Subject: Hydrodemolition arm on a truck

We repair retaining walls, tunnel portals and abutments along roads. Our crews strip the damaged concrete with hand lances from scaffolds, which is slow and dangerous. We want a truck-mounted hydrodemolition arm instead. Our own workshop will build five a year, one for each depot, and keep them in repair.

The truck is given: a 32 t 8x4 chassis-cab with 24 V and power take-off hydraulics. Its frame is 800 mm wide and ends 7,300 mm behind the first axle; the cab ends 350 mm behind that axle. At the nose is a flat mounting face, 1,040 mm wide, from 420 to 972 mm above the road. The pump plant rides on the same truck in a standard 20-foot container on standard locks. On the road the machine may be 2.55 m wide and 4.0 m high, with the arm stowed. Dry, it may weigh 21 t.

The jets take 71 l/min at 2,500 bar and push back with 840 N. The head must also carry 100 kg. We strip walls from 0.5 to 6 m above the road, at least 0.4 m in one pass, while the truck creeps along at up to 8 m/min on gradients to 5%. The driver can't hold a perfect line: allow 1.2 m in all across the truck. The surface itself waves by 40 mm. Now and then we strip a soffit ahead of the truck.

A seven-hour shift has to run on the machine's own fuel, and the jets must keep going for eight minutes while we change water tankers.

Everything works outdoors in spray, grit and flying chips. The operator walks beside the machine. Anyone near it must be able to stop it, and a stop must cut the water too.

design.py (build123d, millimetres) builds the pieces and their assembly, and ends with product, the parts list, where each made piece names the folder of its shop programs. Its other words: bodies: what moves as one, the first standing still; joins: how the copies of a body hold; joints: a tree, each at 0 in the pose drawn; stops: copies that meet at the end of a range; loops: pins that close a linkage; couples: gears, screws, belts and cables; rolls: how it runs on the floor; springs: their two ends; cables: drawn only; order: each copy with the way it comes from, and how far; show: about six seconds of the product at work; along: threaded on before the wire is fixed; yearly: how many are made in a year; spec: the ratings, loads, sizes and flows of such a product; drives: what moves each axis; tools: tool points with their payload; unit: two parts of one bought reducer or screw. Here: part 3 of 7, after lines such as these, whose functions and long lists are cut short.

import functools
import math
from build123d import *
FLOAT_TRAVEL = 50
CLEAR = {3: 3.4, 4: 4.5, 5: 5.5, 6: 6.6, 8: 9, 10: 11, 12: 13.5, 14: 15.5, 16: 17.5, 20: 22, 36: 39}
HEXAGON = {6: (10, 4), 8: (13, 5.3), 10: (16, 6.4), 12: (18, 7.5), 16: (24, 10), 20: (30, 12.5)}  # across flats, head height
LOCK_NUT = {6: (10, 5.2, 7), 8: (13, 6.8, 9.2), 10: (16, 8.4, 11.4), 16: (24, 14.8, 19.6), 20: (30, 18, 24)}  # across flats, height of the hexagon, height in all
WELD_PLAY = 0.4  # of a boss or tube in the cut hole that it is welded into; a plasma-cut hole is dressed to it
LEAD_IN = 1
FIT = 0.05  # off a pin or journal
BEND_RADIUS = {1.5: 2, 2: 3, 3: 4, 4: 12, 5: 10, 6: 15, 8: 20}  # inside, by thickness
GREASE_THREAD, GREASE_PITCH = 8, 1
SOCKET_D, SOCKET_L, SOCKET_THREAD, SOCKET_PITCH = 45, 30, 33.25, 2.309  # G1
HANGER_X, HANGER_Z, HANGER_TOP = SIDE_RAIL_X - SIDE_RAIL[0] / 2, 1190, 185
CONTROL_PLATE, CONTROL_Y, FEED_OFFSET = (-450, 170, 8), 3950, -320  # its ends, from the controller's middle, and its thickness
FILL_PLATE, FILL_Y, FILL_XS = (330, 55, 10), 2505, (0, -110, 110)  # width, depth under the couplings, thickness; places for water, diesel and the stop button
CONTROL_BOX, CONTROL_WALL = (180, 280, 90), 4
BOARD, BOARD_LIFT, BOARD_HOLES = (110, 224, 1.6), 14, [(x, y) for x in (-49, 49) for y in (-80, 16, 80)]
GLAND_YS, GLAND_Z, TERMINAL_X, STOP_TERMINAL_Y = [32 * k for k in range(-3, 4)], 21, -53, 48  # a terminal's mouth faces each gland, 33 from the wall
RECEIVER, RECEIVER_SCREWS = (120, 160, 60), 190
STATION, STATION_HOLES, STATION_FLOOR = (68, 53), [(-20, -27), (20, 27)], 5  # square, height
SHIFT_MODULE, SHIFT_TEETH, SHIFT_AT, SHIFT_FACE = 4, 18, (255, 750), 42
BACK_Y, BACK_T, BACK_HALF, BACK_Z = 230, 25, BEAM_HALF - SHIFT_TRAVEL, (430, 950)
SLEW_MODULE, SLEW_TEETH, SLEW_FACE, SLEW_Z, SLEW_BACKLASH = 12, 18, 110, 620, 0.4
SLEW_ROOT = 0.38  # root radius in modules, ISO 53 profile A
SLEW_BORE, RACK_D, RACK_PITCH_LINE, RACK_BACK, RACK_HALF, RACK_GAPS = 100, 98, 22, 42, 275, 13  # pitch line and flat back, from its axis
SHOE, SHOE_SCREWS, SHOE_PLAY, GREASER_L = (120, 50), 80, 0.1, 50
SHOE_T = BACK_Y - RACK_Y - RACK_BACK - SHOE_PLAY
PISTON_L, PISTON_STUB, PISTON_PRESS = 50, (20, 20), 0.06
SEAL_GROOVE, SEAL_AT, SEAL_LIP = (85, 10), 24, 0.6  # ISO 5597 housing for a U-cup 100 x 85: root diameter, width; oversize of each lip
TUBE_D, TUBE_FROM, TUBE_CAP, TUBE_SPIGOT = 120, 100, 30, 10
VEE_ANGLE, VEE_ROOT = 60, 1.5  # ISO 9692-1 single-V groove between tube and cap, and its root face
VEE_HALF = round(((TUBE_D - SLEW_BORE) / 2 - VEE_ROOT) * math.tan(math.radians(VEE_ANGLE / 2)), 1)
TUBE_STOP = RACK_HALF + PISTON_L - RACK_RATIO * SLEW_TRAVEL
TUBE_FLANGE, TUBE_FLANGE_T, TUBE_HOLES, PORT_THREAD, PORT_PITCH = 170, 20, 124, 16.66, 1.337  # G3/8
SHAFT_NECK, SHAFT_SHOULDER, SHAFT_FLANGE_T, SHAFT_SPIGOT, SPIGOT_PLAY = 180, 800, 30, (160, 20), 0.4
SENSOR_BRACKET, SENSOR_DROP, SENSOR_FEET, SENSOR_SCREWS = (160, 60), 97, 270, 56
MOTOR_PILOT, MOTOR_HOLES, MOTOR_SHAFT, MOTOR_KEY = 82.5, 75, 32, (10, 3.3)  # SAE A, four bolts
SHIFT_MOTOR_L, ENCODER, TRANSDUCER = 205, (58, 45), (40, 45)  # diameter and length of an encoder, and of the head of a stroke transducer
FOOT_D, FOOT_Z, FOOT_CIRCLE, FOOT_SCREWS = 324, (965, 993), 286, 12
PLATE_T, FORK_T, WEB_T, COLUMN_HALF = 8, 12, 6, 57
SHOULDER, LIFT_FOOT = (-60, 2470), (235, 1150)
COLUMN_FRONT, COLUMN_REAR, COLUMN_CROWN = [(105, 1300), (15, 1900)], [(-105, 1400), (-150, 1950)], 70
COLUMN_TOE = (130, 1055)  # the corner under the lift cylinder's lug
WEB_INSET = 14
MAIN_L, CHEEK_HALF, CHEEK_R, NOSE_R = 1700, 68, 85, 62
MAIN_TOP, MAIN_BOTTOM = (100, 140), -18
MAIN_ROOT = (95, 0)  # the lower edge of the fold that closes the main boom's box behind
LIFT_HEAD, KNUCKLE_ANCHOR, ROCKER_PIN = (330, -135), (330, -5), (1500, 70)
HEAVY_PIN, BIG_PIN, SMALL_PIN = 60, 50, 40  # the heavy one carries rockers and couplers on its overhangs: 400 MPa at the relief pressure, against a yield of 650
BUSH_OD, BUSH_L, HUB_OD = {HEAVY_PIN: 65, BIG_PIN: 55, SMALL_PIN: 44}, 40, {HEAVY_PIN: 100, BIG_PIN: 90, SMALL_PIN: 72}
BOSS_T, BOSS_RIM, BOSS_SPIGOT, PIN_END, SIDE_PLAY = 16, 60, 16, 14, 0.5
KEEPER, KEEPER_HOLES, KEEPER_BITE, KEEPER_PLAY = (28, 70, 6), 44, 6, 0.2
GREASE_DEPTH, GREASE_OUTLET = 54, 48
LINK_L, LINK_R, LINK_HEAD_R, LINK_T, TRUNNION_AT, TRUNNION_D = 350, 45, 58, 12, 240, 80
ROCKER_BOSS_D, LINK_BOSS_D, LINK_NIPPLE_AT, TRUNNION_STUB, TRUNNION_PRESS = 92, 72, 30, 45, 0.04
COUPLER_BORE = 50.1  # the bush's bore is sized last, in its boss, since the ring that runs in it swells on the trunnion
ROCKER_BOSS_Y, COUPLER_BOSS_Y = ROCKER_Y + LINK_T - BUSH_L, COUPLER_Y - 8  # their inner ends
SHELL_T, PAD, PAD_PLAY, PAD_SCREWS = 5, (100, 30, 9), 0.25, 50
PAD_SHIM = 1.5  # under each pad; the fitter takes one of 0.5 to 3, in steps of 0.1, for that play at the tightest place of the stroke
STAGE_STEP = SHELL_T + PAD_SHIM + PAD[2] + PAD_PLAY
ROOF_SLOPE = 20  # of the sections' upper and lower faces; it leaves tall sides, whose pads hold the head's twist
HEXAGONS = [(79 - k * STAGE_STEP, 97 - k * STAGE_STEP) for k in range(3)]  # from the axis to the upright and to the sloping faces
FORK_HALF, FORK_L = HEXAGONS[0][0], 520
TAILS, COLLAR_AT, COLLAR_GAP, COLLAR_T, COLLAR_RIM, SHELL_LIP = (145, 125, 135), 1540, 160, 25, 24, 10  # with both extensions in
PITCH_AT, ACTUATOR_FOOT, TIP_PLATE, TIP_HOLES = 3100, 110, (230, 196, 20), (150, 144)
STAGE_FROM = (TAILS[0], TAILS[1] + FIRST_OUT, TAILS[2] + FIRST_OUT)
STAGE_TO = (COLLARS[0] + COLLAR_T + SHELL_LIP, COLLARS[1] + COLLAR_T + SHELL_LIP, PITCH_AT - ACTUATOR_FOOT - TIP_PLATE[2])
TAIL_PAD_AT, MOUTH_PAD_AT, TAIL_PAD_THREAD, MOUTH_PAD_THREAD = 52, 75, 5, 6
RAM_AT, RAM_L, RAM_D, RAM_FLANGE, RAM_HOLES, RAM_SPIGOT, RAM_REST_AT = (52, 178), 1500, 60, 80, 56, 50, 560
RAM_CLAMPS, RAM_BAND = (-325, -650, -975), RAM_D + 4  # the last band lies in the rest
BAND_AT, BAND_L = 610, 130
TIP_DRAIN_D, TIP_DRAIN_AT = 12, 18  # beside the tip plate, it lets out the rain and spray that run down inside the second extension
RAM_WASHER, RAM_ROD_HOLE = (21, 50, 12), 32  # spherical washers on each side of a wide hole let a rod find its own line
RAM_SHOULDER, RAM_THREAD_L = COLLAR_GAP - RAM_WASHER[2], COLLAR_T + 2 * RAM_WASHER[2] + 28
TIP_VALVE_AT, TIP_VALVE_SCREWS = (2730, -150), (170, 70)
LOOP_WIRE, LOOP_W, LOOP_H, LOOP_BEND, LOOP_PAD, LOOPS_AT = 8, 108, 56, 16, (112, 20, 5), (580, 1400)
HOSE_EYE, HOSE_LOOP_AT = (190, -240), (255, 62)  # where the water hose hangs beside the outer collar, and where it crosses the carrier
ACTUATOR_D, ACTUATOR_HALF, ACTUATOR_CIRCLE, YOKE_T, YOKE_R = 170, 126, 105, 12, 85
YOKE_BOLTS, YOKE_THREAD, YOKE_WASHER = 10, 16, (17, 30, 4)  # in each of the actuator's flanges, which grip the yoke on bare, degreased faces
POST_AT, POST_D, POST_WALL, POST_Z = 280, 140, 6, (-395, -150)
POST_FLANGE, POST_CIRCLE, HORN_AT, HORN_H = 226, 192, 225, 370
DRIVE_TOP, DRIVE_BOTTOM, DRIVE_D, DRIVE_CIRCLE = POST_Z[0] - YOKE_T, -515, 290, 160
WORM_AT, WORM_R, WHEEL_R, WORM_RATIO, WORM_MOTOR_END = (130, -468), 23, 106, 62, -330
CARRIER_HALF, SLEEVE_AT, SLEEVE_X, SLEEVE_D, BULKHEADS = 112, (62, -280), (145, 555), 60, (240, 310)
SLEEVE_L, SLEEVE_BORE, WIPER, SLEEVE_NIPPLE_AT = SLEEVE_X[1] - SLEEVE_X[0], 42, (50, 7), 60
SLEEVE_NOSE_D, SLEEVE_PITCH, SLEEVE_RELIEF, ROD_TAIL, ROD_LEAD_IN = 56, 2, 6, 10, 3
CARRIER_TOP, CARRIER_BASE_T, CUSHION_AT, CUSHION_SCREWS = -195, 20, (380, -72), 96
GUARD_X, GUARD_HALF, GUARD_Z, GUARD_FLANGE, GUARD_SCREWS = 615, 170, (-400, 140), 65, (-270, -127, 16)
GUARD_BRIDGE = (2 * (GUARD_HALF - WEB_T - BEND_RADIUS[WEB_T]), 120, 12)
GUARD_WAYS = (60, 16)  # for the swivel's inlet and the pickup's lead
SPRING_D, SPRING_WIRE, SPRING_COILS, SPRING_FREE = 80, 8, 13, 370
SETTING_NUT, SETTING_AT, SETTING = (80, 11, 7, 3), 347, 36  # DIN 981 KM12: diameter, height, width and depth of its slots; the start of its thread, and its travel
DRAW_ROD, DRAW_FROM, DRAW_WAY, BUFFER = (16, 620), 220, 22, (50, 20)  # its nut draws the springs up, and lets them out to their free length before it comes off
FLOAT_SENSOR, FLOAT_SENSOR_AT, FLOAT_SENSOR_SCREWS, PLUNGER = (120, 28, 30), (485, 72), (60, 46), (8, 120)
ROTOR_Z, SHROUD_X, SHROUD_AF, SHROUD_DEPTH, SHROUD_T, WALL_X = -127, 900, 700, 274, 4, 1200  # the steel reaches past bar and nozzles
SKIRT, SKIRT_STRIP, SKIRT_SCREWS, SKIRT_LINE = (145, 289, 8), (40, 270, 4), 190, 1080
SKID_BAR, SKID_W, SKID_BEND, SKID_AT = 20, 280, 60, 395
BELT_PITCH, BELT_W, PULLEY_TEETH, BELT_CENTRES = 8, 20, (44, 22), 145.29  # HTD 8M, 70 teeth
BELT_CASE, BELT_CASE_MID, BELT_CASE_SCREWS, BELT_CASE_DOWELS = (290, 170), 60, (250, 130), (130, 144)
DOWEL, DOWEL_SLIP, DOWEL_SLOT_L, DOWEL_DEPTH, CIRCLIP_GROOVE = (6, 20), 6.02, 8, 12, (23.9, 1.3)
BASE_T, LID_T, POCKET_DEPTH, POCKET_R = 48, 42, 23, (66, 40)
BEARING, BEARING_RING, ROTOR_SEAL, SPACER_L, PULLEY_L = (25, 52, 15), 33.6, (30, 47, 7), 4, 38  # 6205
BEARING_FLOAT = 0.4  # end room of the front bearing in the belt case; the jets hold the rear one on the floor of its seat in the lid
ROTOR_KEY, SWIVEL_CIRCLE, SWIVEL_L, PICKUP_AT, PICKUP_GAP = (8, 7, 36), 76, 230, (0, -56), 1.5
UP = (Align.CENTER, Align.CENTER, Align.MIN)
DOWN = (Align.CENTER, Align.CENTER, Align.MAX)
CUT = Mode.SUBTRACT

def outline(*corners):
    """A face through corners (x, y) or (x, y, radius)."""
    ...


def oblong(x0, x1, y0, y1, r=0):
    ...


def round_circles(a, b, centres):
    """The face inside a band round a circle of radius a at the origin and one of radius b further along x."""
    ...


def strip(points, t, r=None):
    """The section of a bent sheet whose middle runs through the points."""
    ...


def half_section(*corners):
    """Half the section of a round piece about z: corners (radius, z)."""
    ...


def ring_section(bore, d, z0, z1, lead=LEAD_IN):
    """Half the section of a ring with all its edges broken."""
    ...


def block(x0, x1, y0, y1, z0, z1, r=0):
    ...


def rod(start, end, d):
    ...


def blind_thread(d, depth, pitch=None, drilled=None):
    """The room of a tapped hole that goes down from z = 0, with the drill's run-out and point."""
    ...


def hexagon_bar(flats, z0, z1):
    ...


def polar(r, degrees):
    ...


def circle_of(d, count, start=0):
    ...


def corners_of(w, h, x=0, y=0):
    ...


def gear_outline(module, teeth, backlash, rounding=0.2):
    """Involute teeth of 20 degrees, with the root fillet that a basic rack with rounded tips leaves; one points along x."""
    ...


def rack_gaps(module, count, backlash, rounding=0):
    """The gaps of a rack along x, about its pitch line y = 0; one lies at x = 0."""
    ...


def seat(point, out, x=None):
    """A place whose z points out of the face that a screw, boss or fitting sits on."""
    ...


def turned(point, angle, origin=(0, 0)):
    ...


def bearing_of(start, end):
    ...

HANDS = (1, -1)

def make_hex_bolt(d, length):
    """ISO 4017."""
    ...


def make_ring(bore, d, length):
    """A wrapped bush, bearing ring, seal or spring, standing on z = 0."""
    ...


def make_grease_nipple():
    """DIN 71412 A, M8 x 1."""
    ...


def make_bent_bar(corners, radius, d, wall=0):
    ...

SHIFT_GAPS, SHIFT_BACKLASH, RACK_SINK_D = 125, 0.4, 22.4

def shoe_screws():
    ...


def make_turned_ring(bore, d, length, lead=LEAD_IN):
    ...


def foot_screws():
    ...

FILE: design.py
def make_slew_piston():
    """Solid, so that oil has no way past it but its seal; it pushes on the rack's end, and its stub only centres it."""
    r, stub, end = SLEW_BORE / 2 - FIT, (PISTON_STUB[0] + PISTON_PRESS) / 2, 2 - PISTON_STUB[1]
    with BuildPart() as piston:
        revolve(half_section((0, end), (stub - 1, end), (stub, end + 1), (stub, 0), (r - 1, 0), (r, 1), (r, PISTON_L - 1), (r - 1, PISTON_L), (0, PISTON_L)), Axis.Z)
        add(Pos(0, 0, SEAL_AT) * make_ring(SEAL_GROOVE[0], SLEW_BORE, SEAL_GROOVE[1]), mode=CUT)
    return piston.part


def make_piston_seal():
    """A U-cup; its lips look toward +z."""
    a, b, h = SEAL_GROOVE[0] / 2, SLEW_BORE / 2, SEAL_GROOVE[1] - 1
    with BuildPart() as seal:
        revolve(half_section((a, 0), (b, 0), (b + SEAL_LIP, h), (b - 2, h), ((a + b) / 2, h - 4), (a + 2, h), (a - SEAL_LIP, h)), Axis.Z)
    return seal.part


def make_rack_shoe():
    """Behind the mesh, it takes the force that parts the teeth."""
    with BuildPart() as shoe:
        Box(*SHOE, SHOE_T, align=DOWN)
        add([Pos(x, 0) * blind_thread(10, 20) for x, _ in shoe_screws()], mode=CUT)
    return shoe.part


def make_mesh_greaser():
    """Its spout ends at the pinion's teeth."""
    with BuildPart() as greaser:
        add(make_grease_nipple())
        Cylinder(3, GREASER_L, align=DOWN)
        Hole(1)
    return greaser.part


def make_slew_rack():
    """With the teeth toward -y; it runs on its pistons and its shoe, clear of the tubes."""
    r, (stub, depth) = RACK_D / 2, PISTON_STUB
    with BuildPart() as rack:
        add(rod((-RACK_HALF, 0, 0), (RACK_HALF, 0, 0), RACK_D))
        add(block(-RACK_HALF, RACK_HALF, -RACK_PITCH_LINE - SLEW_MODULE, RACK_BACK, -RACK_D, RACK_D), mode=Mode.INTERSECT)
        extrude([Pos(0, -RACK_PITCH_LINE) * Rot(0, 0, 180) * gap for gap in rack_gaps(SLEW_MODULE, RACK_GAPS, SLEW_BACKLASH, SLEW_ROOT)], amount=r + 1, both=True, mode=CUT)
        add([seat((hand * RACK_HALF, 0, 0), (hand, 0, 0)) * blind_thread(stub, depth, 0.2, depth + 1) for hand in HANDS], mode=CUT)
    return rack.part


TUBE_L = round(TUBE_STOP) + TUBE_SPIGOT - TUBE_FROM


def make_slew_tube():
    """Its far end is bevelled for the cap's weld. Its maker hones it once more after cap and flange are welded on."""
    a, b = SLEW_BORE / 2, TUBE_D / 2
    with BuildPart() as tube:
        revolve(half_section((a, 2), (a + 2, 0), (b - 2, 0), (b, 2), (b, TUBE_L - VEE_HALF), (a + VEE_ROOT, TUBE_L), (a, TUBE_L)), Axis.Z)
    return tube.part


def make_slew_tube_cap():
    """Its spigot backs the root of a butt weld through the whole wall (TIG root, MAG fill, proof-tested at 270 bar), and is the rack's end stop."""
    spigot, rim = SLEW_BORE / 2 - 0.1, TUBE_D / 2
    with BuildPart() as cap:
        revolve(half_section((0, -TUBE_SPIGOT), (spigot - 1, -TUBE_SPIGOT), (spigot, 1 - TUBE_SPIGOT), (spigot, 0), (SLEW_BORE / 2 + VEE_ROOT, 0), (rim, VEE_HALF), (rim, TUBE_CAP - 2), (rim - 2, TUBE_CAP), (0, TUBE_CAP)), Axis.Z)
        Hole(PORT_THREAD / 2)
    return cap.part


def make_slew_tube_flange():
    with BuildPart() as flange:
        with BuildSketch():
            RectangleRounded(TUBE_FLANGE, TUBE_FLANGE, 20)
        extrude(amount=TUBE_FLANGE_T)
        Hole((TUBE_D + WELD_PLAY) / 2)
        with GridLocations(TUBE_HOLES, TUBE_HOLES, 2, 2):
            Hole(CLEAR[16] / 2)
    return flange.part


SHIFT_PINION_AT, SHAFT_SHORT = BACK_T + 2, 0.5  # a motor's shaft ends inside the hub, which the washer clamps


def make_shift_pinion():
    with BuildPart() as pinion:
        extrude(gear_outline(SHIFT_MODULE, SHIFT_TEETH, SHIFT_BACKLASH), amount=SHIFT_FACE)
        Hole(MOTOR_SHAFT / 2)
        add(block(0, MOTOR_SHAFT / 2 + MOTOR_KEY[1], -MOTOR_KEY[0] / 2, MOTOR_KEY[0] / 2, 0, SHIFT_FACE), mode=CUT)
    return pinion.part


def make_shift_motor():
    with BuildPart() as motor:
        with BuildSketch():
            RectangleRounded(104, 104, 14)
        extrude(amount=-16)
        Cylinder(MOTOR_PILOT / 2, 6, align=UP)
        Cylinder(40, 100, align=DOWN)
        with BuildSketch(Plane.XY.offset(-100)):  # gear set and valve housing
            Circle(52)
            with GridLocations(MOTOR_HOLES, MOTOR_HOLES, 2, 2):
                Circle(12, mode=CUT)
        extrude(amount=100 - SHIFT_MOTOR_L)
        add(block(-70, -20, -24, 24, -195, -125, 5))  # ports and holding valve
        with GridLocations(MOTOR_HOLES, MOTOR_HOLES, 2, 2):
            Hole(CLEAR[12] / 2)
        add(rod((0, 0, -80.2), (0, 0, 6), 40.2), mode=CUT)
    return motor.part


def make_shift_motor_shaft():
    """With its key."""
    end = SHIFT_PINION_AT + SHIFT_FACE - SHAFT_SHORT
    with BuildPart() as shaft:
        add(rod((0, 0, -80), (0, 0, SHIFT_PINION_AT), 40))
        add(rod((0, 0, 0), (0, 0, end), MOTOR_SHAFT - FIT))
        add(block(0, MOTOR_SHAFT / 2 + 3, (FIT - MOTOR_KEY[0]) / 2, (MOTOR_KEY[0] - FIT) / 2, SHIFT_PINION_AT, end - 1))
        add(rod((0, 0, end - 20), (0, 0, end), 6), mode=CUT)
    return shaft.part


def make_washer(bore, d, t):
    with BuildPart() as washer:
        Cylinder(d / 2, t, align=UP)
        Hole(bore / 2)
    return washer.part


PINION_WASHER = (42, 5, 13.6)  # diameter, thickness, countersink


def make_pinion_washer():
    d, t, sink = PINION_WASHER
    with BuildPart() as washer:
        Cylinder(d / 2, t, align=UP)
        with Locations((0, 0, t)):
            CounterSinkHole(CLEAR[6] / 2, sink / 2, counter_sink_angle=90)
    return washer.part


def make_valve_bank(sections, screws):
    """Proportional sections side by side; the ports look along +y, the bus heads along -y."""
    half = screws[0] / 2 + 15
    with BuildPart() as bank:
        add(block(-half, half, -screws[1] / 2 - 15, screws[1] / 2 + 15, 0, 12))
        add(block(30 - half, half - 30, -screws[1] / 2, screws[1] / 2, 0, 85, 4))
        for k in range(sections):
            x = (k - (sections - 1) / 2) * 36
            add(block(x - 15, x + 15, -screws[1] / 2 - 55, 0, 22, 78, 4))
            add([rod((x, 0, z), (x, screws[1] / 2 + 22, z), 20) for z in (32, 64)])
        with GridLocations(*screws, 2, 2):
            Hole(CLEAR[8] / 2)
    return bank.part




def control_box_screws():
    return corners_of(CONTROL_BOX[0] - 60, CONTROL_BOX[1] - 36)


def receiver_screws():
    return [(0, FEED_OFFSET + hand * RECEIVER_SCREWS / 2) for hand in HANDS]

def make_control_plate():
    """Controller and radio receiver sit on its outer face, the feed valve on its inner one; x points up."""
    front, rear, t = CONTROL_PLATE
    with BuildPart() as plate:
        extrude(oblong(-CONTROL_BOX[0] / 2, HANGER_TOP, front, rear, 15), amount=-t)
        with Locations(*control_box_screws(), *receiver_screws()):
            Hole(6 / 2)
        with Locations(*corners_of(*TIP_VALVE_SCREWS[::-1], 0, FEED_OFFSET)):
            Hole(8 / 2)
    return plate.part


def make_fill_plate():
    """It carries the couplings for water and diesel and a stop button, on the side that faces the road."""
    width, depth, t = FILL_PLATE
    with BuildPart() as plate:
        extrude(oblong(-width / 2, width / 2, -depth, HANGER_TOP, 15), amount=-t)
        with Locations(*[(x, 0) for x in FILL_XS[:2]]):
            Hole(SOCKET_THREAD / 2)
        with Locations((FILL_XS[2], 0)), Locations(*STATION_HOLES):
            Hole(4 / 2)
    return plate.part


def make_radio_receiver():
    w, length, height = RECEIVER
    with BuildPart() as receiver:
        extrude(oblong(-w / 2, w / 2, -length / 2, length / 2, 10), amount=height)
        with BuildSketch():
            SlotOverall(RECEIVER_SCREWS + 24, 30, rotation=90)
        extrude(amount=8)
        add(rod((0, -50, height - 15), (-w / 2 - 110, -50, height - 15), 10))  # aerial
        with GridLocations(0, RECEIVER_SCREWS, 1, 2):
            Hole(CLEAR[6] / 2)
    return receiver.part


def make_stop_station():
    side, height = STATION
    with BuildPart() as station:
        extrude(oblong(-side / 2, side / 2, -side / 2, side / 2, 4), amount=height)
        add(Pos(0, 0, height) * make_stop_body())
        with Locations(*[(x, y, height) for x, y in STATION_HOLES]):
            CounterBoreHole(CLEAR[4] / 2, 4.5, height - STATION_FLOOR)
    return station.part


def lid_screws():
    return corners_of(CONTROL_BOX[0] - 12, CONTROL_BOX[1] - 12)


def make_control_box():
    """A die-cast enclosure, supplied with its holes."""
    w, h, deep = CONTROL_BOX
    with BuildPart() as box:
        extrude(oblong(-w / 2, w / 2, -h / 2, h / 2, 6), amount=deep)
        with BuildSketch(Plane.XY.offset(CONTROL_WALL)):
            Rectangle(w - 2 * CONTROL_WALL, h - 2 * CONTROL_WALL)
            with Locations(*lid_screws()):
                Circle(6, mode=CUT)
        extrude(amount=deep, mode=CUT)
        for x, y in BOARD_HOLES:
            add(rod((x, y, 1), (x, y, BOARD_LIFT), 7))
            add(rod((x, y, BOARD_LIFT - 8), (x, y, BOARD_LIFT), 3), mode=CUT)
        add([rod((x, y, deep - 16), (x, y, deep), 4) for x, y in lid_screws()], mode=CUT)
        add([rod((x, y, 0), (x, y, CONTROL_WALL), CLEAR[6]) for x, y in control_box_screws()], mode=CUT)
        add([rod((-w / 2, y, GLAND_Z), (CONTROL_WALL - w / 2, y, GLAND_Z), 16) for y in GLAND_YS], mode=CUT)
        add(rod((0, h / 2 - CONTROL_WALL, deep / 2 + 2), (0, h / 2, deep / 2 + 2), 22.3), mode=CUT)
    return box.part


def make_control_lid():
    with BuildPart() as lid:
        with BuildSketch():
            RectangleRounded(*CONTROL_BOX[:2], 6)
        extrude(amount=CONTROL_WALL)
        with Locations(*lid_screws()):
            Hole(CLEAR[4] / 2)
    return lid.part


def make_control_board():
    with BuildPart() as board:
        with BuildSketch():
            Rectangle(*BOARD[:2])
        extrude(amount=BOARD[2])
        with Locations(*BOARD_HOLES):
            Hole(3.2 / 2)
    return board.part


def make_stop_body():
    with BuildPart() as body:
        Cylinder(29.5 / 2, 11, align=UP)
        Cylinder(22 / 2, 15, align=DOWN)
        with Locations((0, 0, 11)):
            Cylinder(9.1, 14, mode=CUT)
    return body.part


def make_stop_head():
    with BuildPart() as head:
        revolve(half_section((0, 9), (9, 9), (9, 20), (20, 20, 1.5), (20, 39, 9), (0, 39)), Axis.Z)
    return head.part


def make_stop_contacts():
    """Two opening contacts, on the ring that draws the button tight."""
    with BuildPart() as contacts:
        Cylinder(29 / 2, 17, align=DOWN)
        add(block(-10, 10, -19, 19, -43, -16))
        Cylinder(22 / 2, 11, align=DOWN, mode=CUT)
    return contacts.part


# ---------------------------------------------------------------- pins and bosses


def keeper_holes(pin):
    return [(pin / 2 - KEEPER_BITE + KEEPER[0] / 2, hand * KEEPER_HOLES / 2) for hand in HANDS]


def make_pin_boss(pin):
    """Holds one end of a pin; z = 0 is the outer face of the plate that it is welded into."""
    a, spigot, rim = pin / 2, (pin + BOSS_SPIGOT) / 2, (pin + BOSS_RIM) / 2
    with BuildPart() as boss:
        revolve(half_section((a, 1 - PLATE_T), (a + 1, -PLATE_T), (spigot, -PLATE_T), (spigot, 0), (rim, 0), (rim, BOSS_T - 2), (rim - 2, BOSS_T), (a + 1, BOSS_T), (a, BOSS_T - 1)), Axis.Z)
        with Locations(*keeper_holes(pin)):
            Hole(8 / 2)
    return boss.part


def make_hub(pin, half):
    """A tube through both plates of a link, with a bush in each end."""
    with BuildPart() as hub:
        revolve(ring_section(BUSH_OD[pin], HUB_OD[pin], -half, half), Axis.Z)
    return hub.part


def make_pin(pin, half, keepers=(1,)):
    """half: from its middle to the face that a keeper lies on. It is greased from both ends."""
    end = half + PIN_END
    with BuildPart() as shaft:
        Cylinder((pin - FIT) / 2, 2 * end)
        chamfer(shaft.edges().filter_by(GeomType.CIRCLE), 2)
        for hand in keepers:
            add(block(pin / 2 - KEEPER_BITE - KEEPER_PLAY, pin, -pin, pin, hand * (half - KEEPER_PLAY), hand * (half + KEEPER[2] + KEEPER_PLAY)), mode=CUT)
        for hand in HANDS:
            add(seat((0, 0, hand * end), (0, 0, hand)) * blind_thread(GREASE_THREAD, 8, GREASE_PITCH, GREASE_DEPTH), mode=CUT)
            add(rod((0, 0, hand * (end - GREASE_OUTLET)), (pin, 0, hand * (end - GREASE_OUTLET)), 4), mode=CUT)
    return shaft.part


def make_keeper():
    with BuildPart() as keeper:
        extrude(oblong(0, KEEPER[0], -KEEPER[1] / 2, KEEPER[1] / 2, 8), amount=KEEPER[2])
        with Locations(*[(KEEPER[0] / 2, hand * KEEPER_HOLES / 2) for hand in HANDS]):
            Hole(CLEAR[8] / 2)
    return keeper.part


def spigot_hole(pin):
    return (pin + BOSS_SPIGOT + WELD_PLAY) / 2


def hoop(width, height):
    return [(-width / 2, 0, 0), (-width / 2, 0, height), (width / 2, 0, height), (width / 2, 0, 0)]


def make_hose_loop(height=LOOP_H):
    return make_bent_bar(hoop(LOOP_W - 2 * LOOP_WIRE, height), LOOP_BEND, LOOP_WIRE)


# ---------------------------------------------------------------- cylinders


def make_barrel(bore, piston_rod, end, stroke, width, pin):
    """The base eye lies along y at the origin, the counterbalance valve and the ports toward +z."""
    r = bore / 2 + 7.5
    with BuildPart() as barrel:
        revolve(outline((pin / 2 + 10, 0), (pin / 2 + 10, 25), (55, r), (end - 60, r), (end - 60, r + 3), (end - 3, r + 3), (end, r), (end, 0)), Axis.X)
        add(rod((0, -width / 2, 0), (0, width / 2, 0), HUB_OD[pin]))
        add(block(90, 180, -30, 30, r - 15, r + 40, 4))
        add(rod((170, 0, r + 14), (end - 90, 0, r + 14), 14))
        add(rod((end - 90, 0, r - 5), (end - 90, 0, r + 26), 28))
        add(rod((0, -width, 0), (0, width, 0), pin + 0.1), mode=CUT)
        add(rod((70, 0, 0), (130 + stroke, 0, 0), bore), mode=CUT)
        add(rod((70, 0, 0), (end, 0, 0), piston_rod + 0.1), mode=CUT)
    return barrel.part


def make_piston_rod(bore, piston_rod, closed, width, pin):
    with BuildPart() as ram:
        add(rod((70, 0, 0), (130, 0, 0), bore - 0.1))
        add(rod((100, 0, 0), (closed - pin / 2 - 2, 0, 0), piston_rod))
        add(rod((closed, -width / 2, 0), (closed, width / 2, 0), HUB_OD[pin]))
        add(rod((closed, -width, 0), (closed, width, 0), pin + 0.1), mode=CUT)
    return ram.part


def make_ram_barrel(stroke):
    """Extension cylinder 50/30; its front flange bears on x = 0."""
    with BuildPart() as barrel:
        add(rod((-RAM_L, 0, 0), (0, 0, 0), RAM_D))
        chamfer(barrel.edges().group_by(Axis.X)[0], 5)
        extrude(Plane.YZ * oblong(-RAM_FLANGE / 2, RAM_FLANGE / 2, -RAM_FLANGE / 2, RAM_FLANGE / 2, 10), amount=-20)
        add(rod((0, 0, 0), (COLLAR_T, 0, 0), RAM_SPIGOT))
        add(block(60 - RAM_L, 130 - RAM_L, -22, 22, 20, 62, 4))
        add(rod((120 - RAM_L, 0, 42), (-70, 0, 42), 12))
        add(rod((-70, 0, 20), (-70, 0, 54), 24))
        add([rod((95 - RAM_L, 42, 4), (-70, 42, 4), 12), *[rod((x, 20, 4), (x, 54, 4), 20) for x in (95 - RAM_L, -70)]])  # the valve's pilot pipe
        for x in RAM_CLAMPS:  # the pipe's clamps, each on a band, with its screw
            add([rod((x - 10, 0, 0), (x + 10, 0, 0), RAM_BAND), block(x - 14, x + 14, -16, 16, 26, 56, 3), Pos(x, 0) * hexagon_bar(HEXAGON[6][0], 55, 61)])
        add([rod((-20, y, z), (0, y, z), 8) for y, z in corners_of(RAM_HOLES, RAM_HOLES)], mode=CUT)
        add(rod((-150 - stroke, 0, 0), (-100, 0, 0), 50), mode=CUT)
        add(rod((-200, 0, 0), (COLLAR_T, 0, 0), 30.1), mode=CUT)
    return barrel.part


def make_ram_rod(stroke):
    with BuildPart() as ram:
        add(rod((-150 - stroke, 0, 0), (-100 - stroke, 0, 0), 49.9))
        add(rod((-120 - stroke, 0, 0), (RAM_SHOULDER, 0, 0), 30))
        add(rod((RAM_SHOULDER, 0, 0), (RAM_SHOULDER + RAM_THREAD_L, 0, 0), 20))
    return ram.part


# ---------------------------------------------------------------- column and main boom


def make_column_foot():
    with BuildPart() as foot:
        Cylinder(FOOT_D / 2, FOOT_Z[1] - FOOT_Z[0], align=UP)
        Hole(SHAFT_SPIGOT[0] / 2)
        with Locations(*foot_screws()):
            Hole(CLEAR[16] / 2)
    return foot.part


def make_column_side():
    (x, z), (lug_x, lug_z), r = SHOULDER, LIFT_FOOT, COLUMN_CROWN
    with BuildPart() as plate:
        extrude(outline((COLUMN_REAR[0][0], FOOT_Z[1]), (COLUMN_TOE[0], FOOT_Z[1]), (*COLUMN_TOE, r), (lug_x + r, lug_z - 60, r - 10), (lug_x + r, lug_z + 60, r - 10), (*COLUMN_FRONT[0], 100),
                        (*COLUMN_FRONT[1], 500), (x + r, z + r, r - 1), (x - r, z + r, r - 2), (*COLUMN_REAR[1], 500), (*COLUMN_REAR[0], 500)), amount=PLATE_T)
        with Locations(SHOULDER):
            Hole((HUB_OD[BIG_PIN] + WELD_PLAY) / 2)
        with Locations(LIFT_FOOT):
            Hole(spigot_hole(SMALL_PIN))
    return plate.part


def onto_hub(start, centre, hand, t=WEB_T):
    """The end of a web that runs from start and lies against the flank of a big hub, on its left (1) or right (-1)."""
    r, apart = (HUB_OD[BIG_PIN] + t) / 2, math.dist(start, centre)
    return turned((math.sqrt(apart**2 - r**2), 0), bearing_of(start, centre) + hand * math.degrees(math.asin(r / apart)), start)


def web_line(rear):
    """Both webs are welded to the shoulder hub, which closes the box against the slew's twist."""
    knees, hand = (COLUMN_REAR, 1) if rear else (COLUMN_FRONT, -1)
    line = [(x + hand * WEB_INSET, z) for x, z in [(knees[0][0], FOOT_Z[1]), *knees]]
    return [*line, onto_hub(line[-1], SHOULDER, hand)]


def make_web(line, half, t=WEB_T):
    """A bent strip between the two plates of a link."""
    with BuildPart() as web:
        extrude(Plane.XZ * strip(line, t), amount=half, both=True)
    return web.part


def make_main_cheek():
    r, nose = CHEEK_R, MAIN_L + NOSE_R
    with BuildPart() as cheek:
        extrude(outline((-r, MAIN_TOP[0] - 3, r), (-r, -r, r - 5), (130, -100, 150), (LIFT_HEAD[0] - 70, LIFT_HEAD[1] - 70, 70), (LIFT_HEAD[0] + 70, LIFT_HEAD[1] - 70, 70), (760, MAIN_BOTTOM, 600),
                        (MAIN_L - 150, MAIN_BOTTOM, 150), (MAIN_L - 45, -NOSE_R - 5, 60), (nose + 5, -NOSE_R - 5, NOSE_R), (nose + 5, 70, 60), (MAIN_L - 10, MAIN_TOP[1], 60)), amount=PLATE_T)
        with Locations((0, 0), KNUCKLE_ANCHOR):
            Hole(spigot_hole(BIG_PIN))
        with Locations(LIFT_HEAD):
            Hole(spigot_hole(SMALL_PIN))
        with Locations(ROCKER_PIN):
            Hole((HUB_OD[SMALL_PIN] + WELD_PLAY) / 2)
        with Locations((MAIN_L, 0)):
            Hole((HUB_OD[BIG_PIN] + WELD_PLAY) / 2)
        with Locations(*[(MAIN_SENSOR[0] + hand * SENSOR_SCREWS / 2, MAIN_SENSOR[1]) for hand in HANDS]):
            Hole(6 / 2)
    return cheek.part


MAIN_SENSOR, OUTER_SENSOR, WRIST_SENSOR = (640, 45), (440, 0), (150, -60)  # inclinometers
# The box is shut at both ends against the head's twist: the back folds down over the belly's end, and both are welded to the knuckle hub
MAIN_BROW, BELLY_Z = (MAIN_L - 20, MAIN_TOP[1] - 12), MAIN_BOTTOM + 15
MAIN_BACK = [MAIN_ROOT, (MAIN_ROOT[0], MAIN_TOP[0] - 8), MAIN_BROW, onto_hub(MAIN_BROW, (MAIN_L, 0), 1, PLATE_T)]
MAIN_BELLY = [(MAIN_L - HUB_OD[BIG_PIN] / 2, BELLY_Z), (1290, BELLY_Z), (450, 63), (MAIN_ROOT[0] + PLATE_T / 2 + WELD_PLAY / 4, 55)]  # it closes the box over the knuckle cylinder


def make_link_plate(pin, boss, radii):
    """A fixed pin at the origin, and a boss for a long bush at the other end."""
    with BuildPart() as link:
        extrude(round_circles(*radii, LINK_L), amount=LINK_T)
        Hole(pin / 2)
        with Locations((LINK_L, 0)):
            Hole((boss + WELD_PLAY) / 2)
        with Locations(*keeper_holes(pin)):
            Hole(8 / 2)
    return link.part


def make_link():
    """The rocker, from the main boom to the link pin."""
    return make_link_plate(SMALL_PIN, ROCKER_BOSS_D, (LINK_R, LINK_HEAD_R))


def make_coupler():
    """From the link pin to a trunnion of the outer boom."""
    return make_link_plate(HEAVY_PIN, LINK_BOSS_D, (LINK_HEAD_R, LINK_R))


def make_rocker_boss():
    return make_turned_ring(BUSH_OD[HEAVY_PIN], ROCKER_BOSS_D, BUSH_L)


def make_coupler_boss():
    with BuildPart() as boss:
        revolve(ring_section(BUSH_OD[BIG_PIN], LINK_BOSS_D, 0, BUSH_L), Axis.Z)
        add(rod((0, 0, LINK_NIPPLE_AT), (LINK_BOSS_D, 0, LINK_NIPPLE_AT), GREASE_THREAD), mode=CUT)
    return boss.part


def make_coupler_bush():
    with BuildPart() as bush:
        add(make_ring(COUPLER_BORE, BUSH_OD[BIG_PIN], BUSH_L))
        add(rod((0, 0, LINK_NIPPLE_AT), (BIG_PIN, 0, LINK_NIPPLE_AT), 6), mode=CUT)
    return bush.part


# ---------------------------------------------------------------- outer boom and extensions


def make_fork_plate():
    with BuildPart() as plate:
        extrude(outline((-CHEEK_R, CHEEK_R + 8, CHEEK_R), (-CHEEK_R, -CHEEK_R - 8, CHEEK_R), (FORK_L - 180, -62, 200), (FORK_L, -30, 20), (FORK_L, 30, 20), (FORK_L - 180, 62, 200)), amount=FORK_T)
        Hole(spigot_hole(BIG_PIN))
        with Locations((TRUNNION_AT, 0)):
            Hole((TRUNNION_STUB + WELD_PLAY) / 2)
        with Locations(*[(OUTER_SENSOR[0] + hand * SENSOR_SCREWS / 2, OUTER_SENSOR[1]) for hand in HANDS]):
            Hole(6 / 2)
    return plate.part


TRUNNION_BASE = COUPLER_BOSS_Y - SIDE_PLAY - FORK_HALF - FORK_T
TRUNNION_L = TRUNNION_BASE + BUSH_L + 2 * SIDE_PLAY


def make_trunnion():
    """A hardened ring is pressed on its stub, for the coupler's bush to run on."""
    a, rim = (TRUNNION_STUB + TRUNNION_PRESS) / 2, TRUNNION_D / 2
    with BuildPart() as trunnion:
        revolve(half_section((0, -FORK_T), (a - 1, -FORK_T), (a, 1 - FORK_T), (a, 0), (rim, 0), (rim, TRUNNION_BASE - 1), (rim - 1, TRUNNION_BASE), (a, TRUNNION_BASE), (a, TRUNNION_L - 1), (a - 1, TRUNNION_L), (0, TRUNNION_L)), Axis.Z)
        add(Pos(0, 0, TRUNNION_L) * blind_thread(16, 22), mode=CUT)
    return trunnion.part


def hexagon_half(stage, grow=0):
    """The corners of a stage's upper half, from side to side."""
    a, b = (size + grow for size in HEXAGONS[stage])
    ridge = b / math.cos(math.radians(ROOF_SLOPE))
    eaves = ridge - a * math.tan(math.radians(ROOF_SLOPE))
    return [(-a, eaves), (0, ridge), (a, eaves)]


def hexagon(stage, grow, r):
    top = hexagon_half(stage, grow)
    return [(y, z, r) for y, z in top] + [(-y, -z, r) for y, z in top]


def upper_pad_seats(stage, x, lift):
    """The four tracks on a sliding stage's upper half: the middle of each sloping flat, and the top of each upright one; z points out."""
    (_, ridge, eaves), r = hexagon_half(stage), BEND_RADIUS[SHELL_T] + SHELL_T
    at_ridge, at_eaves = [r * math.tan(math.radians(bend / 2)) for bend in (2 * ROOF_SLOPE, 90 - ROOF_SLOPE)]
    tracks = [(turned(((math.dist(ridge, eaves) + at_ridge - at_eaves) / 2, 0), -ROOF_SLOPE, ridge), polar(1, 90 - ROOF_SLOPE)), ((eaves[0], math.floor(eaves[1] - at_eaves) - PAD[1] / 2), (1, 0))]
    return [seat((x, hand * y, z), (0, hand * out, up), (1, 0, 0)) * Pos(0, 0, lift) for (y, z), (out, up) in tracks for hand in HANDS]


def pad_seats(stage, x, lift):
    return [Rot(turn, 0, 0) * place for turn in (0, 180) for place in upper_pad_seats(stage, x, lift)]


def make_half_shell(stage):
    """Two of them, seam-welded over a mandrel along the upright sides, between the pads' tracks, make a stage. The section is a hexagon."""
    length, line = STAGE_TO[stage] - STAGE_FROM[stage], hexagon_half(stage, -SHELL_T / 2)
    with BuildPart() as shell:
        extrude(Plane.YZ * strip([(line[0][0], 0), *line, (line[2][0], 0)], SHELL_T), amount=length)
        tail, mouth = (stage, TAIL_PAD_AT, 0, TAIL_PAD_THREAD), (stage + 1, length - MOUTH_PAD_AT, STAGE_STEP, CLEAR[MOUTH_PAD_THREAD])
        for slider, x, lift, d in [tail] * (stage > 0) + [mouth] * (stage < 2):
            add([place * rod((0, 0, 1), (0, 0, -SHELL_T - 1), d) for k in HANDS for place in upper_pad_seats(slider, x + k * PAD_SCREWS / 2, lift)], mode=CUT)
        if stage == 2:
            add(upper_pad_seats(stage, length - TIP_DRAIN_AT, 0)[1] * rod((0, 0, 1), (0, 0, -SHELL_T - 1), TIP_DRAIN_D), mode=CUT)
    return shell.part


def make_boom_band():
    """Two of them girdle the outer shell."""
    line = hexagon_half(0, WEB_T / 2)
    with BuildPart() as band:
        extrude(Plane.YZ * strip([(line[0][0], 0), *line, (line[2][0], 0)], WEB_T), amount=BAND_L)
    return band.part


PAD_SINK = 3  # of the screws' heads, as the allowance for wear
PAD_SINK_D = 2.24 * TAIL_PAD_THREAD + 2 * PAD_SINK


def pad_section(face):
    """From its back at 0 to its running face, whose long edges are bevelled."""
    half, shoulder = PAD[1] / 2, face - math.copysign(LEAD_IN, face)
    return [(-half, 0), (half, 0), (half, shoulder), (half - LEAD_IN, face), (LEAD_IN - half, face), (-half, shoulder)]


def make_tail_pad():
    with BuildPart() as pad:
        extrude(Plane.YZ * outline(*pad_section(PAD[2])), amount=PAD[0] / 2, both=True)
        with Locations(*[(k * PAD_SCREWS / 2, 0, PAD[2]) for k in HANDS]):
            CounterSinkHole(CLEAR[TAIL_PAD_THREAD] / 2, PAD_SINK_D / 2, counter_sink_angle=90)
    return pad.part


def make_mouth_pad():
    with BuildPart() as pad:
        extrude(Plane.YZ * outline(*pad_section(-PAD[2])), amount=PAD[0] / 2, both=True)
        with GridLocations(PAD_SCREWS, 0, 2, 1):
            Hole(MOUTH_PAD_THREAD / 2)
    return pad.part


def make_pad_shim():
    with BuildPart() as shim:
        Box(*PAD[:2], PAD_SHIM, align=UP)
        with GridLocations(PAD_SCREWS, 0, 2, 1):
            Hole(CLEAR[MOUTH_PAD_THREAD] / 2)
    return shim.part


def make_collar(stage):
    """Stiffens a stage's mouth; its ears take the extension cylinders."""
    (y, z), rim, ear = RAM_AT, hexagon(stage, COLLAR_RIM, 25), RAM_FLANGE / 2 + 3
    left, right = ((y - ear, y + ear), (-y - ear, y + ear), (-y - ear, ear - y))[stage]
    west = [rim[0], (left, hexagon_half(stage, COLLAR_RIM)[1][1] + 3, 10)] if stage == 0 else [(rim[0][0], rim[0][1] - 15, 25), (left, z - ear, 25)]
    east = [(right, hexagon_half(stage, COLLAR_RIM)[1][1] + 6, 10), rim[2]] if stage == 2 else [(right, z - ear, 25), (rim[2][0], rim[2][1] - 15, 25)]
    with BuildPart() as collar:
        extrude(outline(*west, (left, z + ear, 15), (right, z + ear, 15), *east, *rim[3:]), amount=COLLAR_T)
        extrude(outline(*hexagon(stage, WELD_PLAY / 4, BEND_RADIUS[SHELL_T] + SHELL_T)), amount=COLLAR_T, mode=CUT)
        if stage < 2:
            with Locations((HANDS[stage] * y, z)):
                Hole((RAM_SPIGOT + WELD_PLAY) / 2)
                with GridLocations(RAM_HOLES, RAM_HOLES, 2, 2):
                    Hole(CLEAR[8] / 2)
        if stage > 0:
            with Locations((HANDS[stage - 1] * y, z)):
                Hole(RAM_ROD_HOLE / 2)
    return collar.part


def make_ram_rest():
    """A saddle under the first cylinder's tail."""
    (y, z), ridge, slope = RAM_AT, hexagon_half(0)[1][1], math.tan(math.radians(ROOF_SLOPE))
    with BuildPart() as rest:
        extrude(outline((y - 32, ridge - (y - 32) * slope), (y + 16, ridge - (y + 16) * slope), (y + 38, z - 40, 10), (y + 38, z - 8, 3), (y - 38, z - 8, 3), (y - 38, z - 40, 10)), amount=PLATE_T)
        with Locations(RAM_AT):
            Hole(RAM_BAND / 2 + 0.3)
    return rest.part


def make_hose_hanger():
    """It hangs from the outer collar's rim; the water hose slides in its eye."""
    (y, z), keel, slope, r = HOSE_EYE, -hexagon_half(0, COLLAR_RIM)[1][1], math.tan(math.radians(ROOF_SLOPE)), GUARD_WAYS[0] / 2 + 14
    with BuildPart() as hanger:
        extrude(outline((30, keel + 30 * slope), (y - r, z + r - 35, 20), (y - r, z - r, r - 2), (y + r, z - r, r - 2), (y + r, z + r, r - 2), (y - 20, z + r, 20), (80, keel + 80 * slope)), amount=WEB_T)
        with Locations(HOSE_EYE):
            Hole(GUARD_WAYS[0] / 2)
    return hanger.part


def make_tip_plate():
    with BuildPart() as plate:
        with BuildSketch():
            RectangleRounded(*TIP_PLATE[:2], 20)
        extrude(amount=TIP_PLATE[2])
        with GridLocations(*TIP_HOLES, 2, 2):
            Hole(CLEAR[16] / 2)
    return plate.part


def make_valve_hanger():
    (x, z), half = TIP_VALVE_AT, TIP_VALVE_SCREWS[0] / 2 + 18
    with BuildPart() as hanger:
        extrude(outline((x - half, z - 55, 15), (x + half, z - 55, 15), (x + half, z + 55, 20), (x + half - 30, 25, 15), (x - half + 30, 25, 15), (x - half, z + 55, 20)), amount=PLATE_T)
        with Locations(*corners_of(*TIP_VALVE_SCREWS, x, z)):
            Hole(8 / 2)
    return hanger.part


# ---------------------------------------------------------------- wrist


def make_actuator_housing():
    """Helical rotary actuator, about the pitch axis; its feet look toward -x."""
    half = ACTUATOR_HALF - 6
    with BuildPart() as housing:
        add(rod((0, -half, 0), (0, half, 0), ACTUATOR_D))
        chamfer(housing.edges().filter_by(GeomType.CIRCLE), 6)
        add(block(-ACTUATOR_FOOT, 30 - ACTUATOR_FOOT, 5 - half, half - 5, -92, 92))
        add(block(-90, -20, 15 - half, half - 15, -50, 50))
        add(block(-60, 10, -40, 40, 60, 115, 4))  # holding valve
        add(rod((0, -half, 0), (0, half, 0), 100.2), mode=CUT)
        add([rod((0, hand * 99.8, 0), (0, hand * half, 0), 140.4) for hand in HANDS], mode=CUT)
        add([rod((-ACTUATOR_FOOT, y, z), (30 - ACTUATOR_FOOT, y, z), 16) for y, z in corners_of(*TIP_HOLES)], mode=CUT)
    return housing.part


def make_actuator_shaft():
    with BuildPart() as shaft:
        add(rod((0, -110, 0), (0, 110, 0), 100))
        for hand in HANDS:
            add(rod((0, hand * 100, 0), (0, hand * ACTUATOR_HALF, 0), 140))
            add([rod((x, hand * 104, z), (x, hand * ACTUATOR_HALF, z), YOKE_THREAD) for x, z in circle_of(ACTUATOR_CIRCLE, YOKE_BOLTS)], mode=CUT)
    return shaft.part


def make_yoke_side():
    low = POST_Z[1] - 14
    with BuildPart() as plate:
        extrude(outline((-YOKE_R - 8, YOKE_R + 18, YOKE_R), (-YOKE_R + 8, -YOKE_R + 10, YOKE_R - 15), (POST_AT - 110, low, 40), (POST_AT + 100, low, 15), (POST_AT + 100, low + 50, 20), (YOKE_R, YOKE_R - 10, 120)), amount=YOKE_T)
        Hole(30)
        with Locations(*circle_of(ACTUATOR_CIRCLE, YOKE_BOLTS)):
            Hole(CLEAR[YOKE_THREAD] / 2)
        with Locations(WRIST_SENSOR), GridLocations(SENSOR_SCREWS, 0, 2, 1):
            Hole(6 / 2)
    return plate.part


def make_yoke_bridge():
    """Welded all round, it shuts the spray out of the post, which is open below while it is welded."""
    with BuildPart() as bridge:
        Box(180, 2 * ACTUATOR_HALF, YOKE_T, align=UP)
    return bridge.part


def make_hose_horn():
    """A fork that keeps the jumper hoses off the pitch joint."""
    h = HORN_H
    with BuildPart() as horn:
        extrude(outline((-35, 0), (35, 0), (24, h - 160, 100), (95, h - 20, 12), (62, h, 12), (0, h - 120, 16), (-62, h, 12), (-95, h - 20, 12), (-24, h - 160, 100)), amount=YOKE_T)
    return horn.part


def make_wrist_post():
    return make_washer(POST_D - 2 * POST_WALL, POST_D, POST_Z[1] - POST_Z[0])


def make_post_flange():
    with BuildPart() as flange:
        Cylinder(POST_FLANGE / 2, YOKE_T, align=UP)
        Hole(50 + 0.2)
        with Locations(*circle_of(POST_CIRCLE, 8, 22.5)):
            Hole(CLEAR[12] / 2)
    return flange.part


def make_drive_housing():
    """Enclosed worm slew drive, about the swivel axis."""
    y, z = WORM_AT
    with BuildPart() as housing:
        revolve(half_section((0, DRIVE_BOTTOM), (DRIVE_D / 2 - 20, DRIVE_BOTTOM), (DRIVE_D / 2, DRIVE_BOTTOM + 20), (DRIVE_D / 2, DRIVE_TOP - 30), (DRIVE_D / 2 - 15, DRIVE_TOP - 14), (0, DRIVE_TOP - 14)), Axis.Z)
        add(rod((-170, y, z), (150, y, z), 88))
        add(block(-185, -165, y - 45, y + 45, z - 45, z + 45, 6))
        add(rod((0, 0, DRIVE_BOTTOM + 25), (0, 0, DRIVE_TOP), 2 * WHEEL_R + 0.2), mode=CUT)
        add(rod((-185, y, z), (120.2, y, z), 2 * WORM_R + 0.2), mode=CUT)
        add(block(-40, 40, WHEEL_R - 10, y, z - 15, z + 15), mode=CUT)
        add([rod((x, y, DRIVE_BOTTOM), (x, y, DRIVE_BOTTOM + 22), 12) for x, y in circle_of(DRIVE_CIRCLE, 8, 22.5)], mode=CUT)
    return housing.part


def make_drive_wheel():
    with BuildPart() as wheel:
        revolve(half_section((0, DRIVE_BOTTOM + 25.2), (WHEEL_R, DRIVE_BOTTOM + 25.2), (WHEEL_R, DRIVE_TOP - 13.8), (POST_FLANGE / 2 + 5, DRIVE_TOP - 13.8), (POST_FLANGE / 2 + 5, DRIVE_TOP),
                             (50, DRIVE_TOP), (50, DRIVE_TOP + 5), (0, DRIVE_TOP + 5)), Axis.Z)
        add([rod((x, y, DRIVE_TOP), (x, y, DRIVE_TOP - 24), 12) for x, y in circle_of(POST_CIRCLE, 8, 22.5)], mode=CUT)
    return wheel.part


def make_drive_worm():
    """With the motor's shaft."""
    with BuildPart() as worm:
        add(rod((-184.8, 0, 0), (120, 0, 0), 2 * WORM_R))
        add(rod((-260, 0, 0), (-180, 0, 0), 25))
    return worm.part


def make_drive_motor():
    with BuildPart() as motor:
        add(rod((WORM_MOTOR_END, 0, 0), (-185, 0, 0), 84))
        chamfer(motor.edges().group_by(Axis.X)[0], 8)
        add(block(-270, -200, -28, 28, 20, 62, 4))
        add(rod((-260.2, 0, 0), (-185, 0, 0), 25.2), mode=CUT)
    return motor.part


def make_carrier_base():
    with BuildPart() as base:
        extrude(oblong(-115, 320, -CARRIER_HALF - 20, CARRIER_HALF + 20, 30), amount=CARRIER_BASE_T)
        with Locations(*circle_of(DRIVE_CIRCLE, 8, 22.5)):
            Hole(CLEAR[12] / 2)
    return base.part


def make_carrier_cheek():
    """Its nose is the head's stop."""
    nose = GUARD_X - FLOAT_TRAVEL
    with BuildPart() as cheek:
        extrude(outline((175, DRIVE_BOTTOM), (290, DRIVE_BOTTOM), (330, -385, 40), (nose, -365, 15), (nose, CARRIER_TOP + 15, 15), (BULKHEADS[0] - 25, CARRIER_TOP + 15, 20), (175, -330, 100)), amount=PLATE_T)
    return cheek.part


def make_bulkhead():
    y, z = SLEEVE_AT
    with BuildPart() as plate:
        extrude(oblong(-CARRIER_HALF, CARRIER_HALF, z - 70, CARRIER_TOP - PLATE_T), amount=YOKE_T)
        with Locations((y, z), (-y, z)):
            Hole((SLEEVE_D + WELD_PLAY) / 2)
        with Locations((0, z)):
            Hole(CLEAR[DRAW_ROD[0]] / 2)
    return plate.part


def cushion_screws():
    return [(CUSHION_AT[0] + hand * CUSHION_SCREWS / 2, CUSHION_AT[1]) for hand in HANDS]


def make_carrier_top():
    with BuildPart() as plate:
        extrude(oblong(BULKHEADS[0] - 10, GUARD_X - FLOAT_TRAVEL - 20, -CARRIER_HALF, CARRIER_HALF), amount=PLATE_T)
        with Locations(*cushion_screws()):
            Hole(8 / 2)
        with Locations(FLOAT_SENSOR_AT), GridLocations(*FLOAT_SENSOR_SCREWS, 2, 2):
            Hole(5 / 2)
    return plate.part


def make_cushion_valve():
    """With its accumulator: it spares the belt when the rotor stops."""
    with BuildPart() as valve:
        add(block(-60, 60, -30, 30, 0, 10))
        add(block(-34, 34, -34, 34, 0, 150, 5))
        add(rod((0, 0, 100), (0, 0, 260), 62))
        with GridLocations(CUSHION_SCREWS, 0, 2, 1):
            Hole(CLEAR[8] / 2)
    return valve.part


def make_float_sensor():
    """It tells the controller how far the head is pressed in; its plunger comes out toward +x."""
    length, width, height = FLOAT_SENSOR
    with BuildPart() as sensor:
        Box(length, width, height, align=UP)
        fillet(sensor.edges().filter_by(Axis.X).group_by(Axis.Z)[-1], 4)
        with BuildSketch():
            RectangleRounded(*[apart + 14 for apart in FLOAT_SENSOR_SCREWS], 4)
        extrude(amount=4)
        with GridLocations(*FLOAT_SENSOR_SCREWS, 2, 2):
            Hole(CLEAR[5] / 2)
        add(rod((10 - length / 2, 0, height / 2), (length / 2, 0, height / 2), PLUNGER[0] + 0.2), mode=CUT)
    return sensor.part


PLUNGER_AT, PLUNGER_STUD = (FLOAT_SENSOR_AT[1], CARRIER_TOP + FLOAT_SENSOR[2] / 2), WEB_T + LOCK_NUT[6][2] + 3


def make_float_plunger():
    with BuildPart() as plunger:
        Cylinder(PLUNGER[0] / 2, PLUNGER[1], align=UP)
        add(make_hex_bolt(6, PLUNGER_STUD))
    return plunger.part


NUT_AT = SETTING_AT - SLEEVE_X[0]
SPRING_AT, ROD_L = NUT_AT + 2 * SETTING_NUT[1], GUARD_X + WEB_T - SLEEVE_X[0]

def make_guide_sleeve():
    """With a bush and a wiper in each end, and grease between them; its thread takes the spring's nuts, and its nose guides the spring."""
    r, nose, relief, thread_end = SLEEVE_D / 2, SLEEVE_NOSE_D / 2, NUT_AT - SLEEVE_RELIEF, SPRING_AT + SETTING
    with BuildPart() as sleeve:
        revolve(half_section((0, 0), (r, 0), (r, relief), (nose, relief), (nose, NUT_AT), (r, NUT_AT), (r, thread_end), (nose, thread_end + r - nose), (nose, SLEEVE_L), (0, SLEEVE_L)), Axis.Z)
        Hole(SLEEVE_BORE / 2)
        for end, align in ((0, UP), (SLEEVE_L, DOWN)):
            with Locations((0, 0, end)):
                Cylinder(BUSH_OD[SMALL_PIN] / 2, WIPER[1] + BUSH_L, align=align, mode=CUT)
                Cylinder(WIPER[0] / 2, WIPER[1], align=align, mode=CUT)
        chamfer(sleeve.edges().group_by(Axis.Z)[0] + sleeve.edges().group_by(Axis.Z)[-1], LEAD_IN)
        add(rod((0, 0, SLEEVE_NIPPLE_AT), (0, SLEEVE_D, SLEEVE_NIPPLE_AT), GREASE_THREAD), mode=CUT)
    return sleeve.part


def make_setting_nut():
    """Two of them, locked against each other, seat each spring."""
    d, height, slot, deep = SETTING_NUT
    with BuildPart() as nut:
        revolve(ring_section(SLEEVE_D, d, 0, height, 0.5), Axis.Z)
        with PolarLocations(d / 2, 4):
            Box(2 * deep, slot, height, align=UP, mode=CUT)
    return nut.part


def make_guide_rod():
    """Its tail finds the rear bush as the head is drawn home."""
    with BuildPart() as guide:
        add(rod((0, 0, -ROD_TAIL), (0, 0, ROD_L), SMALL_PIN - 2 * FIT))  # with room for its hard chrome
        chamfer(guide.edges().group_by(Axis.Z)[0], ROD_LEAD_IN)
        chamfer(guide.edges().group_by(Axis.Z)[-1], LEAD_IN)
        add(Pos(0, 0, ROD_L) * blind_thread(16, 28), mode=CUT)
    return guide.part


def make_draw_rod():
    with BuildPart() as draw:
        Cylinder(DRAW_ROD[0] / 2, DRAW_ROD[1], align=DOWN)
        chamfer(draw.edges().filter_by(GeomType.CIRCLE), 0.6)
    return draw.part


# ---------------------------------------------------------------- head


def guard_screws():
    return [(hand * (GUARD_HALF + GUARD_FLANGE - 18), z) for hand in HANDS for z in GUARD_SCREWS]


def make_guard():
    """Ties the shroud to the guide rods, and shields the rotor's drive."""
    t, (low, high) = WEB_T, GUARD_Z
    back, foot, half, rim = GUARD_X + t / 2, SHROUD_X - t / 2, GUARD_HALF - t / 2, GUARD_HALF + GUARD_FLANGE
    with BuildPart() as guard:
        extrude(Pos(0, 0, low) * strip([(foot, -rim), (foot, -half), (back, -half), (back, half), (foot, half), (foot, rim)], t), amount=high - low)
        extrude(Plane.XZ * outline((GUARD_X - 1, high - 140), (GUARD_X + 45, high - 140), (GUARD_X + 190, high), (GUARD_X - 1, high)), amount=rim, both=True, mode=CUT)
        add([rod((GUARD_X, hand * SLEEVE_AT[0], SLEEVE_AT[1]), (GUARD_X + t, hand * SLEEVE_AT[0], SLEEVE_AT[1]), SPRING_D + 4) for hand in HANDS], mode=CUT)
        add([rod((GUARD_X, y, z), (GUARD_X + t, y, z), d) for y, z, d in ((0, SLEEVE_AT[1], DRAW_WAY), (*PLUNGER_AT, CLEAR[6]))], mode=CUT)
        add([rod((GUARD_X, y, ROTOR_Z), (GUARD_X + t, y, ROTOR_Z), d) for y, d in zip((0, -PICKUP_AT[1]), GUARD_WAYS)], mode=CUT)
        add([rod((SHROUD_X - t, y, z), (SHROUD_X, y, z), CLEAR[10]) for y, z in guard_screws()], mode=CUT)
    return guard.part


def make_guard_bridge():
    """Inside the guard's back: rods and springs bear on it, and it takes their moment out to the side walls."""
    with BuildPart() as bridge:
        with BuildSketch():
            RectangleRounded(*GUARD_BRIDGE[:2], 10)
        extrude(amount=GUARD_BRIDGE[2])
        Hole(DRAW_WAY / 2)
        with GridLocations(2 * SLEEVE_AT[0], 0, 2, 1):
            Hole(CLEAR[16] / 2)
    return bridge.part


def belt_case_screws():
    return corners_of(*BELT_CASE_SCREWS, BELT_CASE_MID, 0)


def make_shroud_back():
    a = SHROUD_AF / 2 + 10
    b, ear, tip = a * math.tan(math.pi / 8), SKID_W / 2 + 30, SKID_AT + 30
    half = [(b, -a, 20), (a - (ear - b), -ear, 20), (tip, -ear, 20), (tip, ear, 20), (a - (ear - b), ear, 20), (b, a, 20)]
    with BuildPart() as back:
        extrude(outline(*half, *[(-x, -y, r) for x, y, r in half]), amount=WEB_T)
        Hole(20)
        with Locations(*belt_case_screws()):
            Hole(CLEAR[8] / 2)
        with Locations(*[(z - ROTOR_Z, y) for y, z in guard_screws()]):
            Hole(CLEAR[10] / 2)
    return back.part


def shroud_side(k):
    """One of the eight outer faces; x runs toward the wall."""
    return Rot(0, 0, 45 * k) * seat((SHROUD_AF / 2, 0, SKIRT_LINE - SHROUD_X), (1, 0, 0), (0, 0, 1))


def make_shroud_wall():
    """Half of the octagon."""
    a = (SHROUD_AF - SHROUD_T) / 2
    with BuildPart() as wall:
        extrude(Pos(0, 0, WEB_T) * strip([(a, 0), *[polar(a / math.cos(math.pi / 8), 22.5 + 45 * k) for k in range(4)], (-a, 0)], SHROUD_T), amount=SHROUD_DEPTH)
        add([shroud_side(k) * rod((0, hand * SKIRT_SCREWS / 2, 1), (0, hand * SKIRT_SCREWS / 2, -SHROUD_T - 1), CLEAR[8]) for k in range(5) for hand in HANDS], mode=CUT)
    return wall.part


def make_skirt():
    with BuildPart() as skirt:
        extrude(oblong(WALL_X - SKIRT_LINE - SKIRT[0], WALL_X - SKIRT_LINE, -SKIRT[1] / 2, SKIRT[1] / 2, 5), amount=SKIRT[2])
        with GridLocations(0, SKIRT_SCREWS, 1, 2):
            Hole(CLEAR[8] / 2)
    return skirt.part


def make_skirt_strip():
    with BuildPart() as clamp:
        with BuildSketch():
            RectangleRounded(*SKIRT_STRIP[:2], 5)
        extrude(amount=SKIRT_STRIP[2])
        with GridLocations(0, SKIRT_SCREWS, 1, 2):
            Hole(CLEAR[8] / 2)
    return clamp.part


def skid_line():
    return hoop(SKID_W, WALL_X - SHROUD_X - WEB_T - SKID_BAR / 2)


def make_wall_skid():
    """Rides on the wall and sets the nozzles' gap."""
    return make_bent_bar(skid_line(), SKID_BEND, SKID_BAR)


def belt_pocket(inset=0):
    return round_circles(*[max(r - inset, 1) for r in POCKET_R], BELT_CENTRES)


def belt_case_outline():
    return oblong(BELT_CASE_MID - BELT_CASE[0] / 2, BELT_CASE_MID + BELT_CASE[0] / 2, -BELT_CASE[1] / 2, BELT_CASE[1] / 2, 20)


def belt_case_dowels():
    return [(BELT_CASE_MID + hand * BELT_CASE_DOWELS[0] / 2, hand * BELT_CASE_DOWELS[1] / 2) for hand in HANDS]


def dowel_hole(d):
    return blind_thread(d, DOWEL_DEPTH, 0.2, DOWEL_DEPTH + 1)


def make_belt_case():
    """The half on the shroud; z = 0 is the parting face."""
    with BuildPart() as case:
        extrude(belt_case_outline(), amount=BASE_T)
        extrude(belt_pocket(), amount=POCKET_DEPTH, mode=CUT)
        Cylinder(BEARING[1] / 2, POCKET_DEPTH + BEARING[2] + BEARING_FLOAT, align=UP, mode=CUT)
        Hole(ROTOR_SEAL[1] / 2 - 2)
        with Locations((0, 0, BASE_T)):
            Cylinder(ROTOR_SEAL[1] / 2, ROTOR_SEAL[2] + 0.5, align=DOWN, mode=CUT)
        with Locations(*belt_case_screws()):
            Hole(8 / 2)
        add([seat((x, y, 0), (0, 0, -1)) * dowel_hole(DOWEL[0]) for x, y in belt_case_dowels()], mode=CUT)
    return case.part
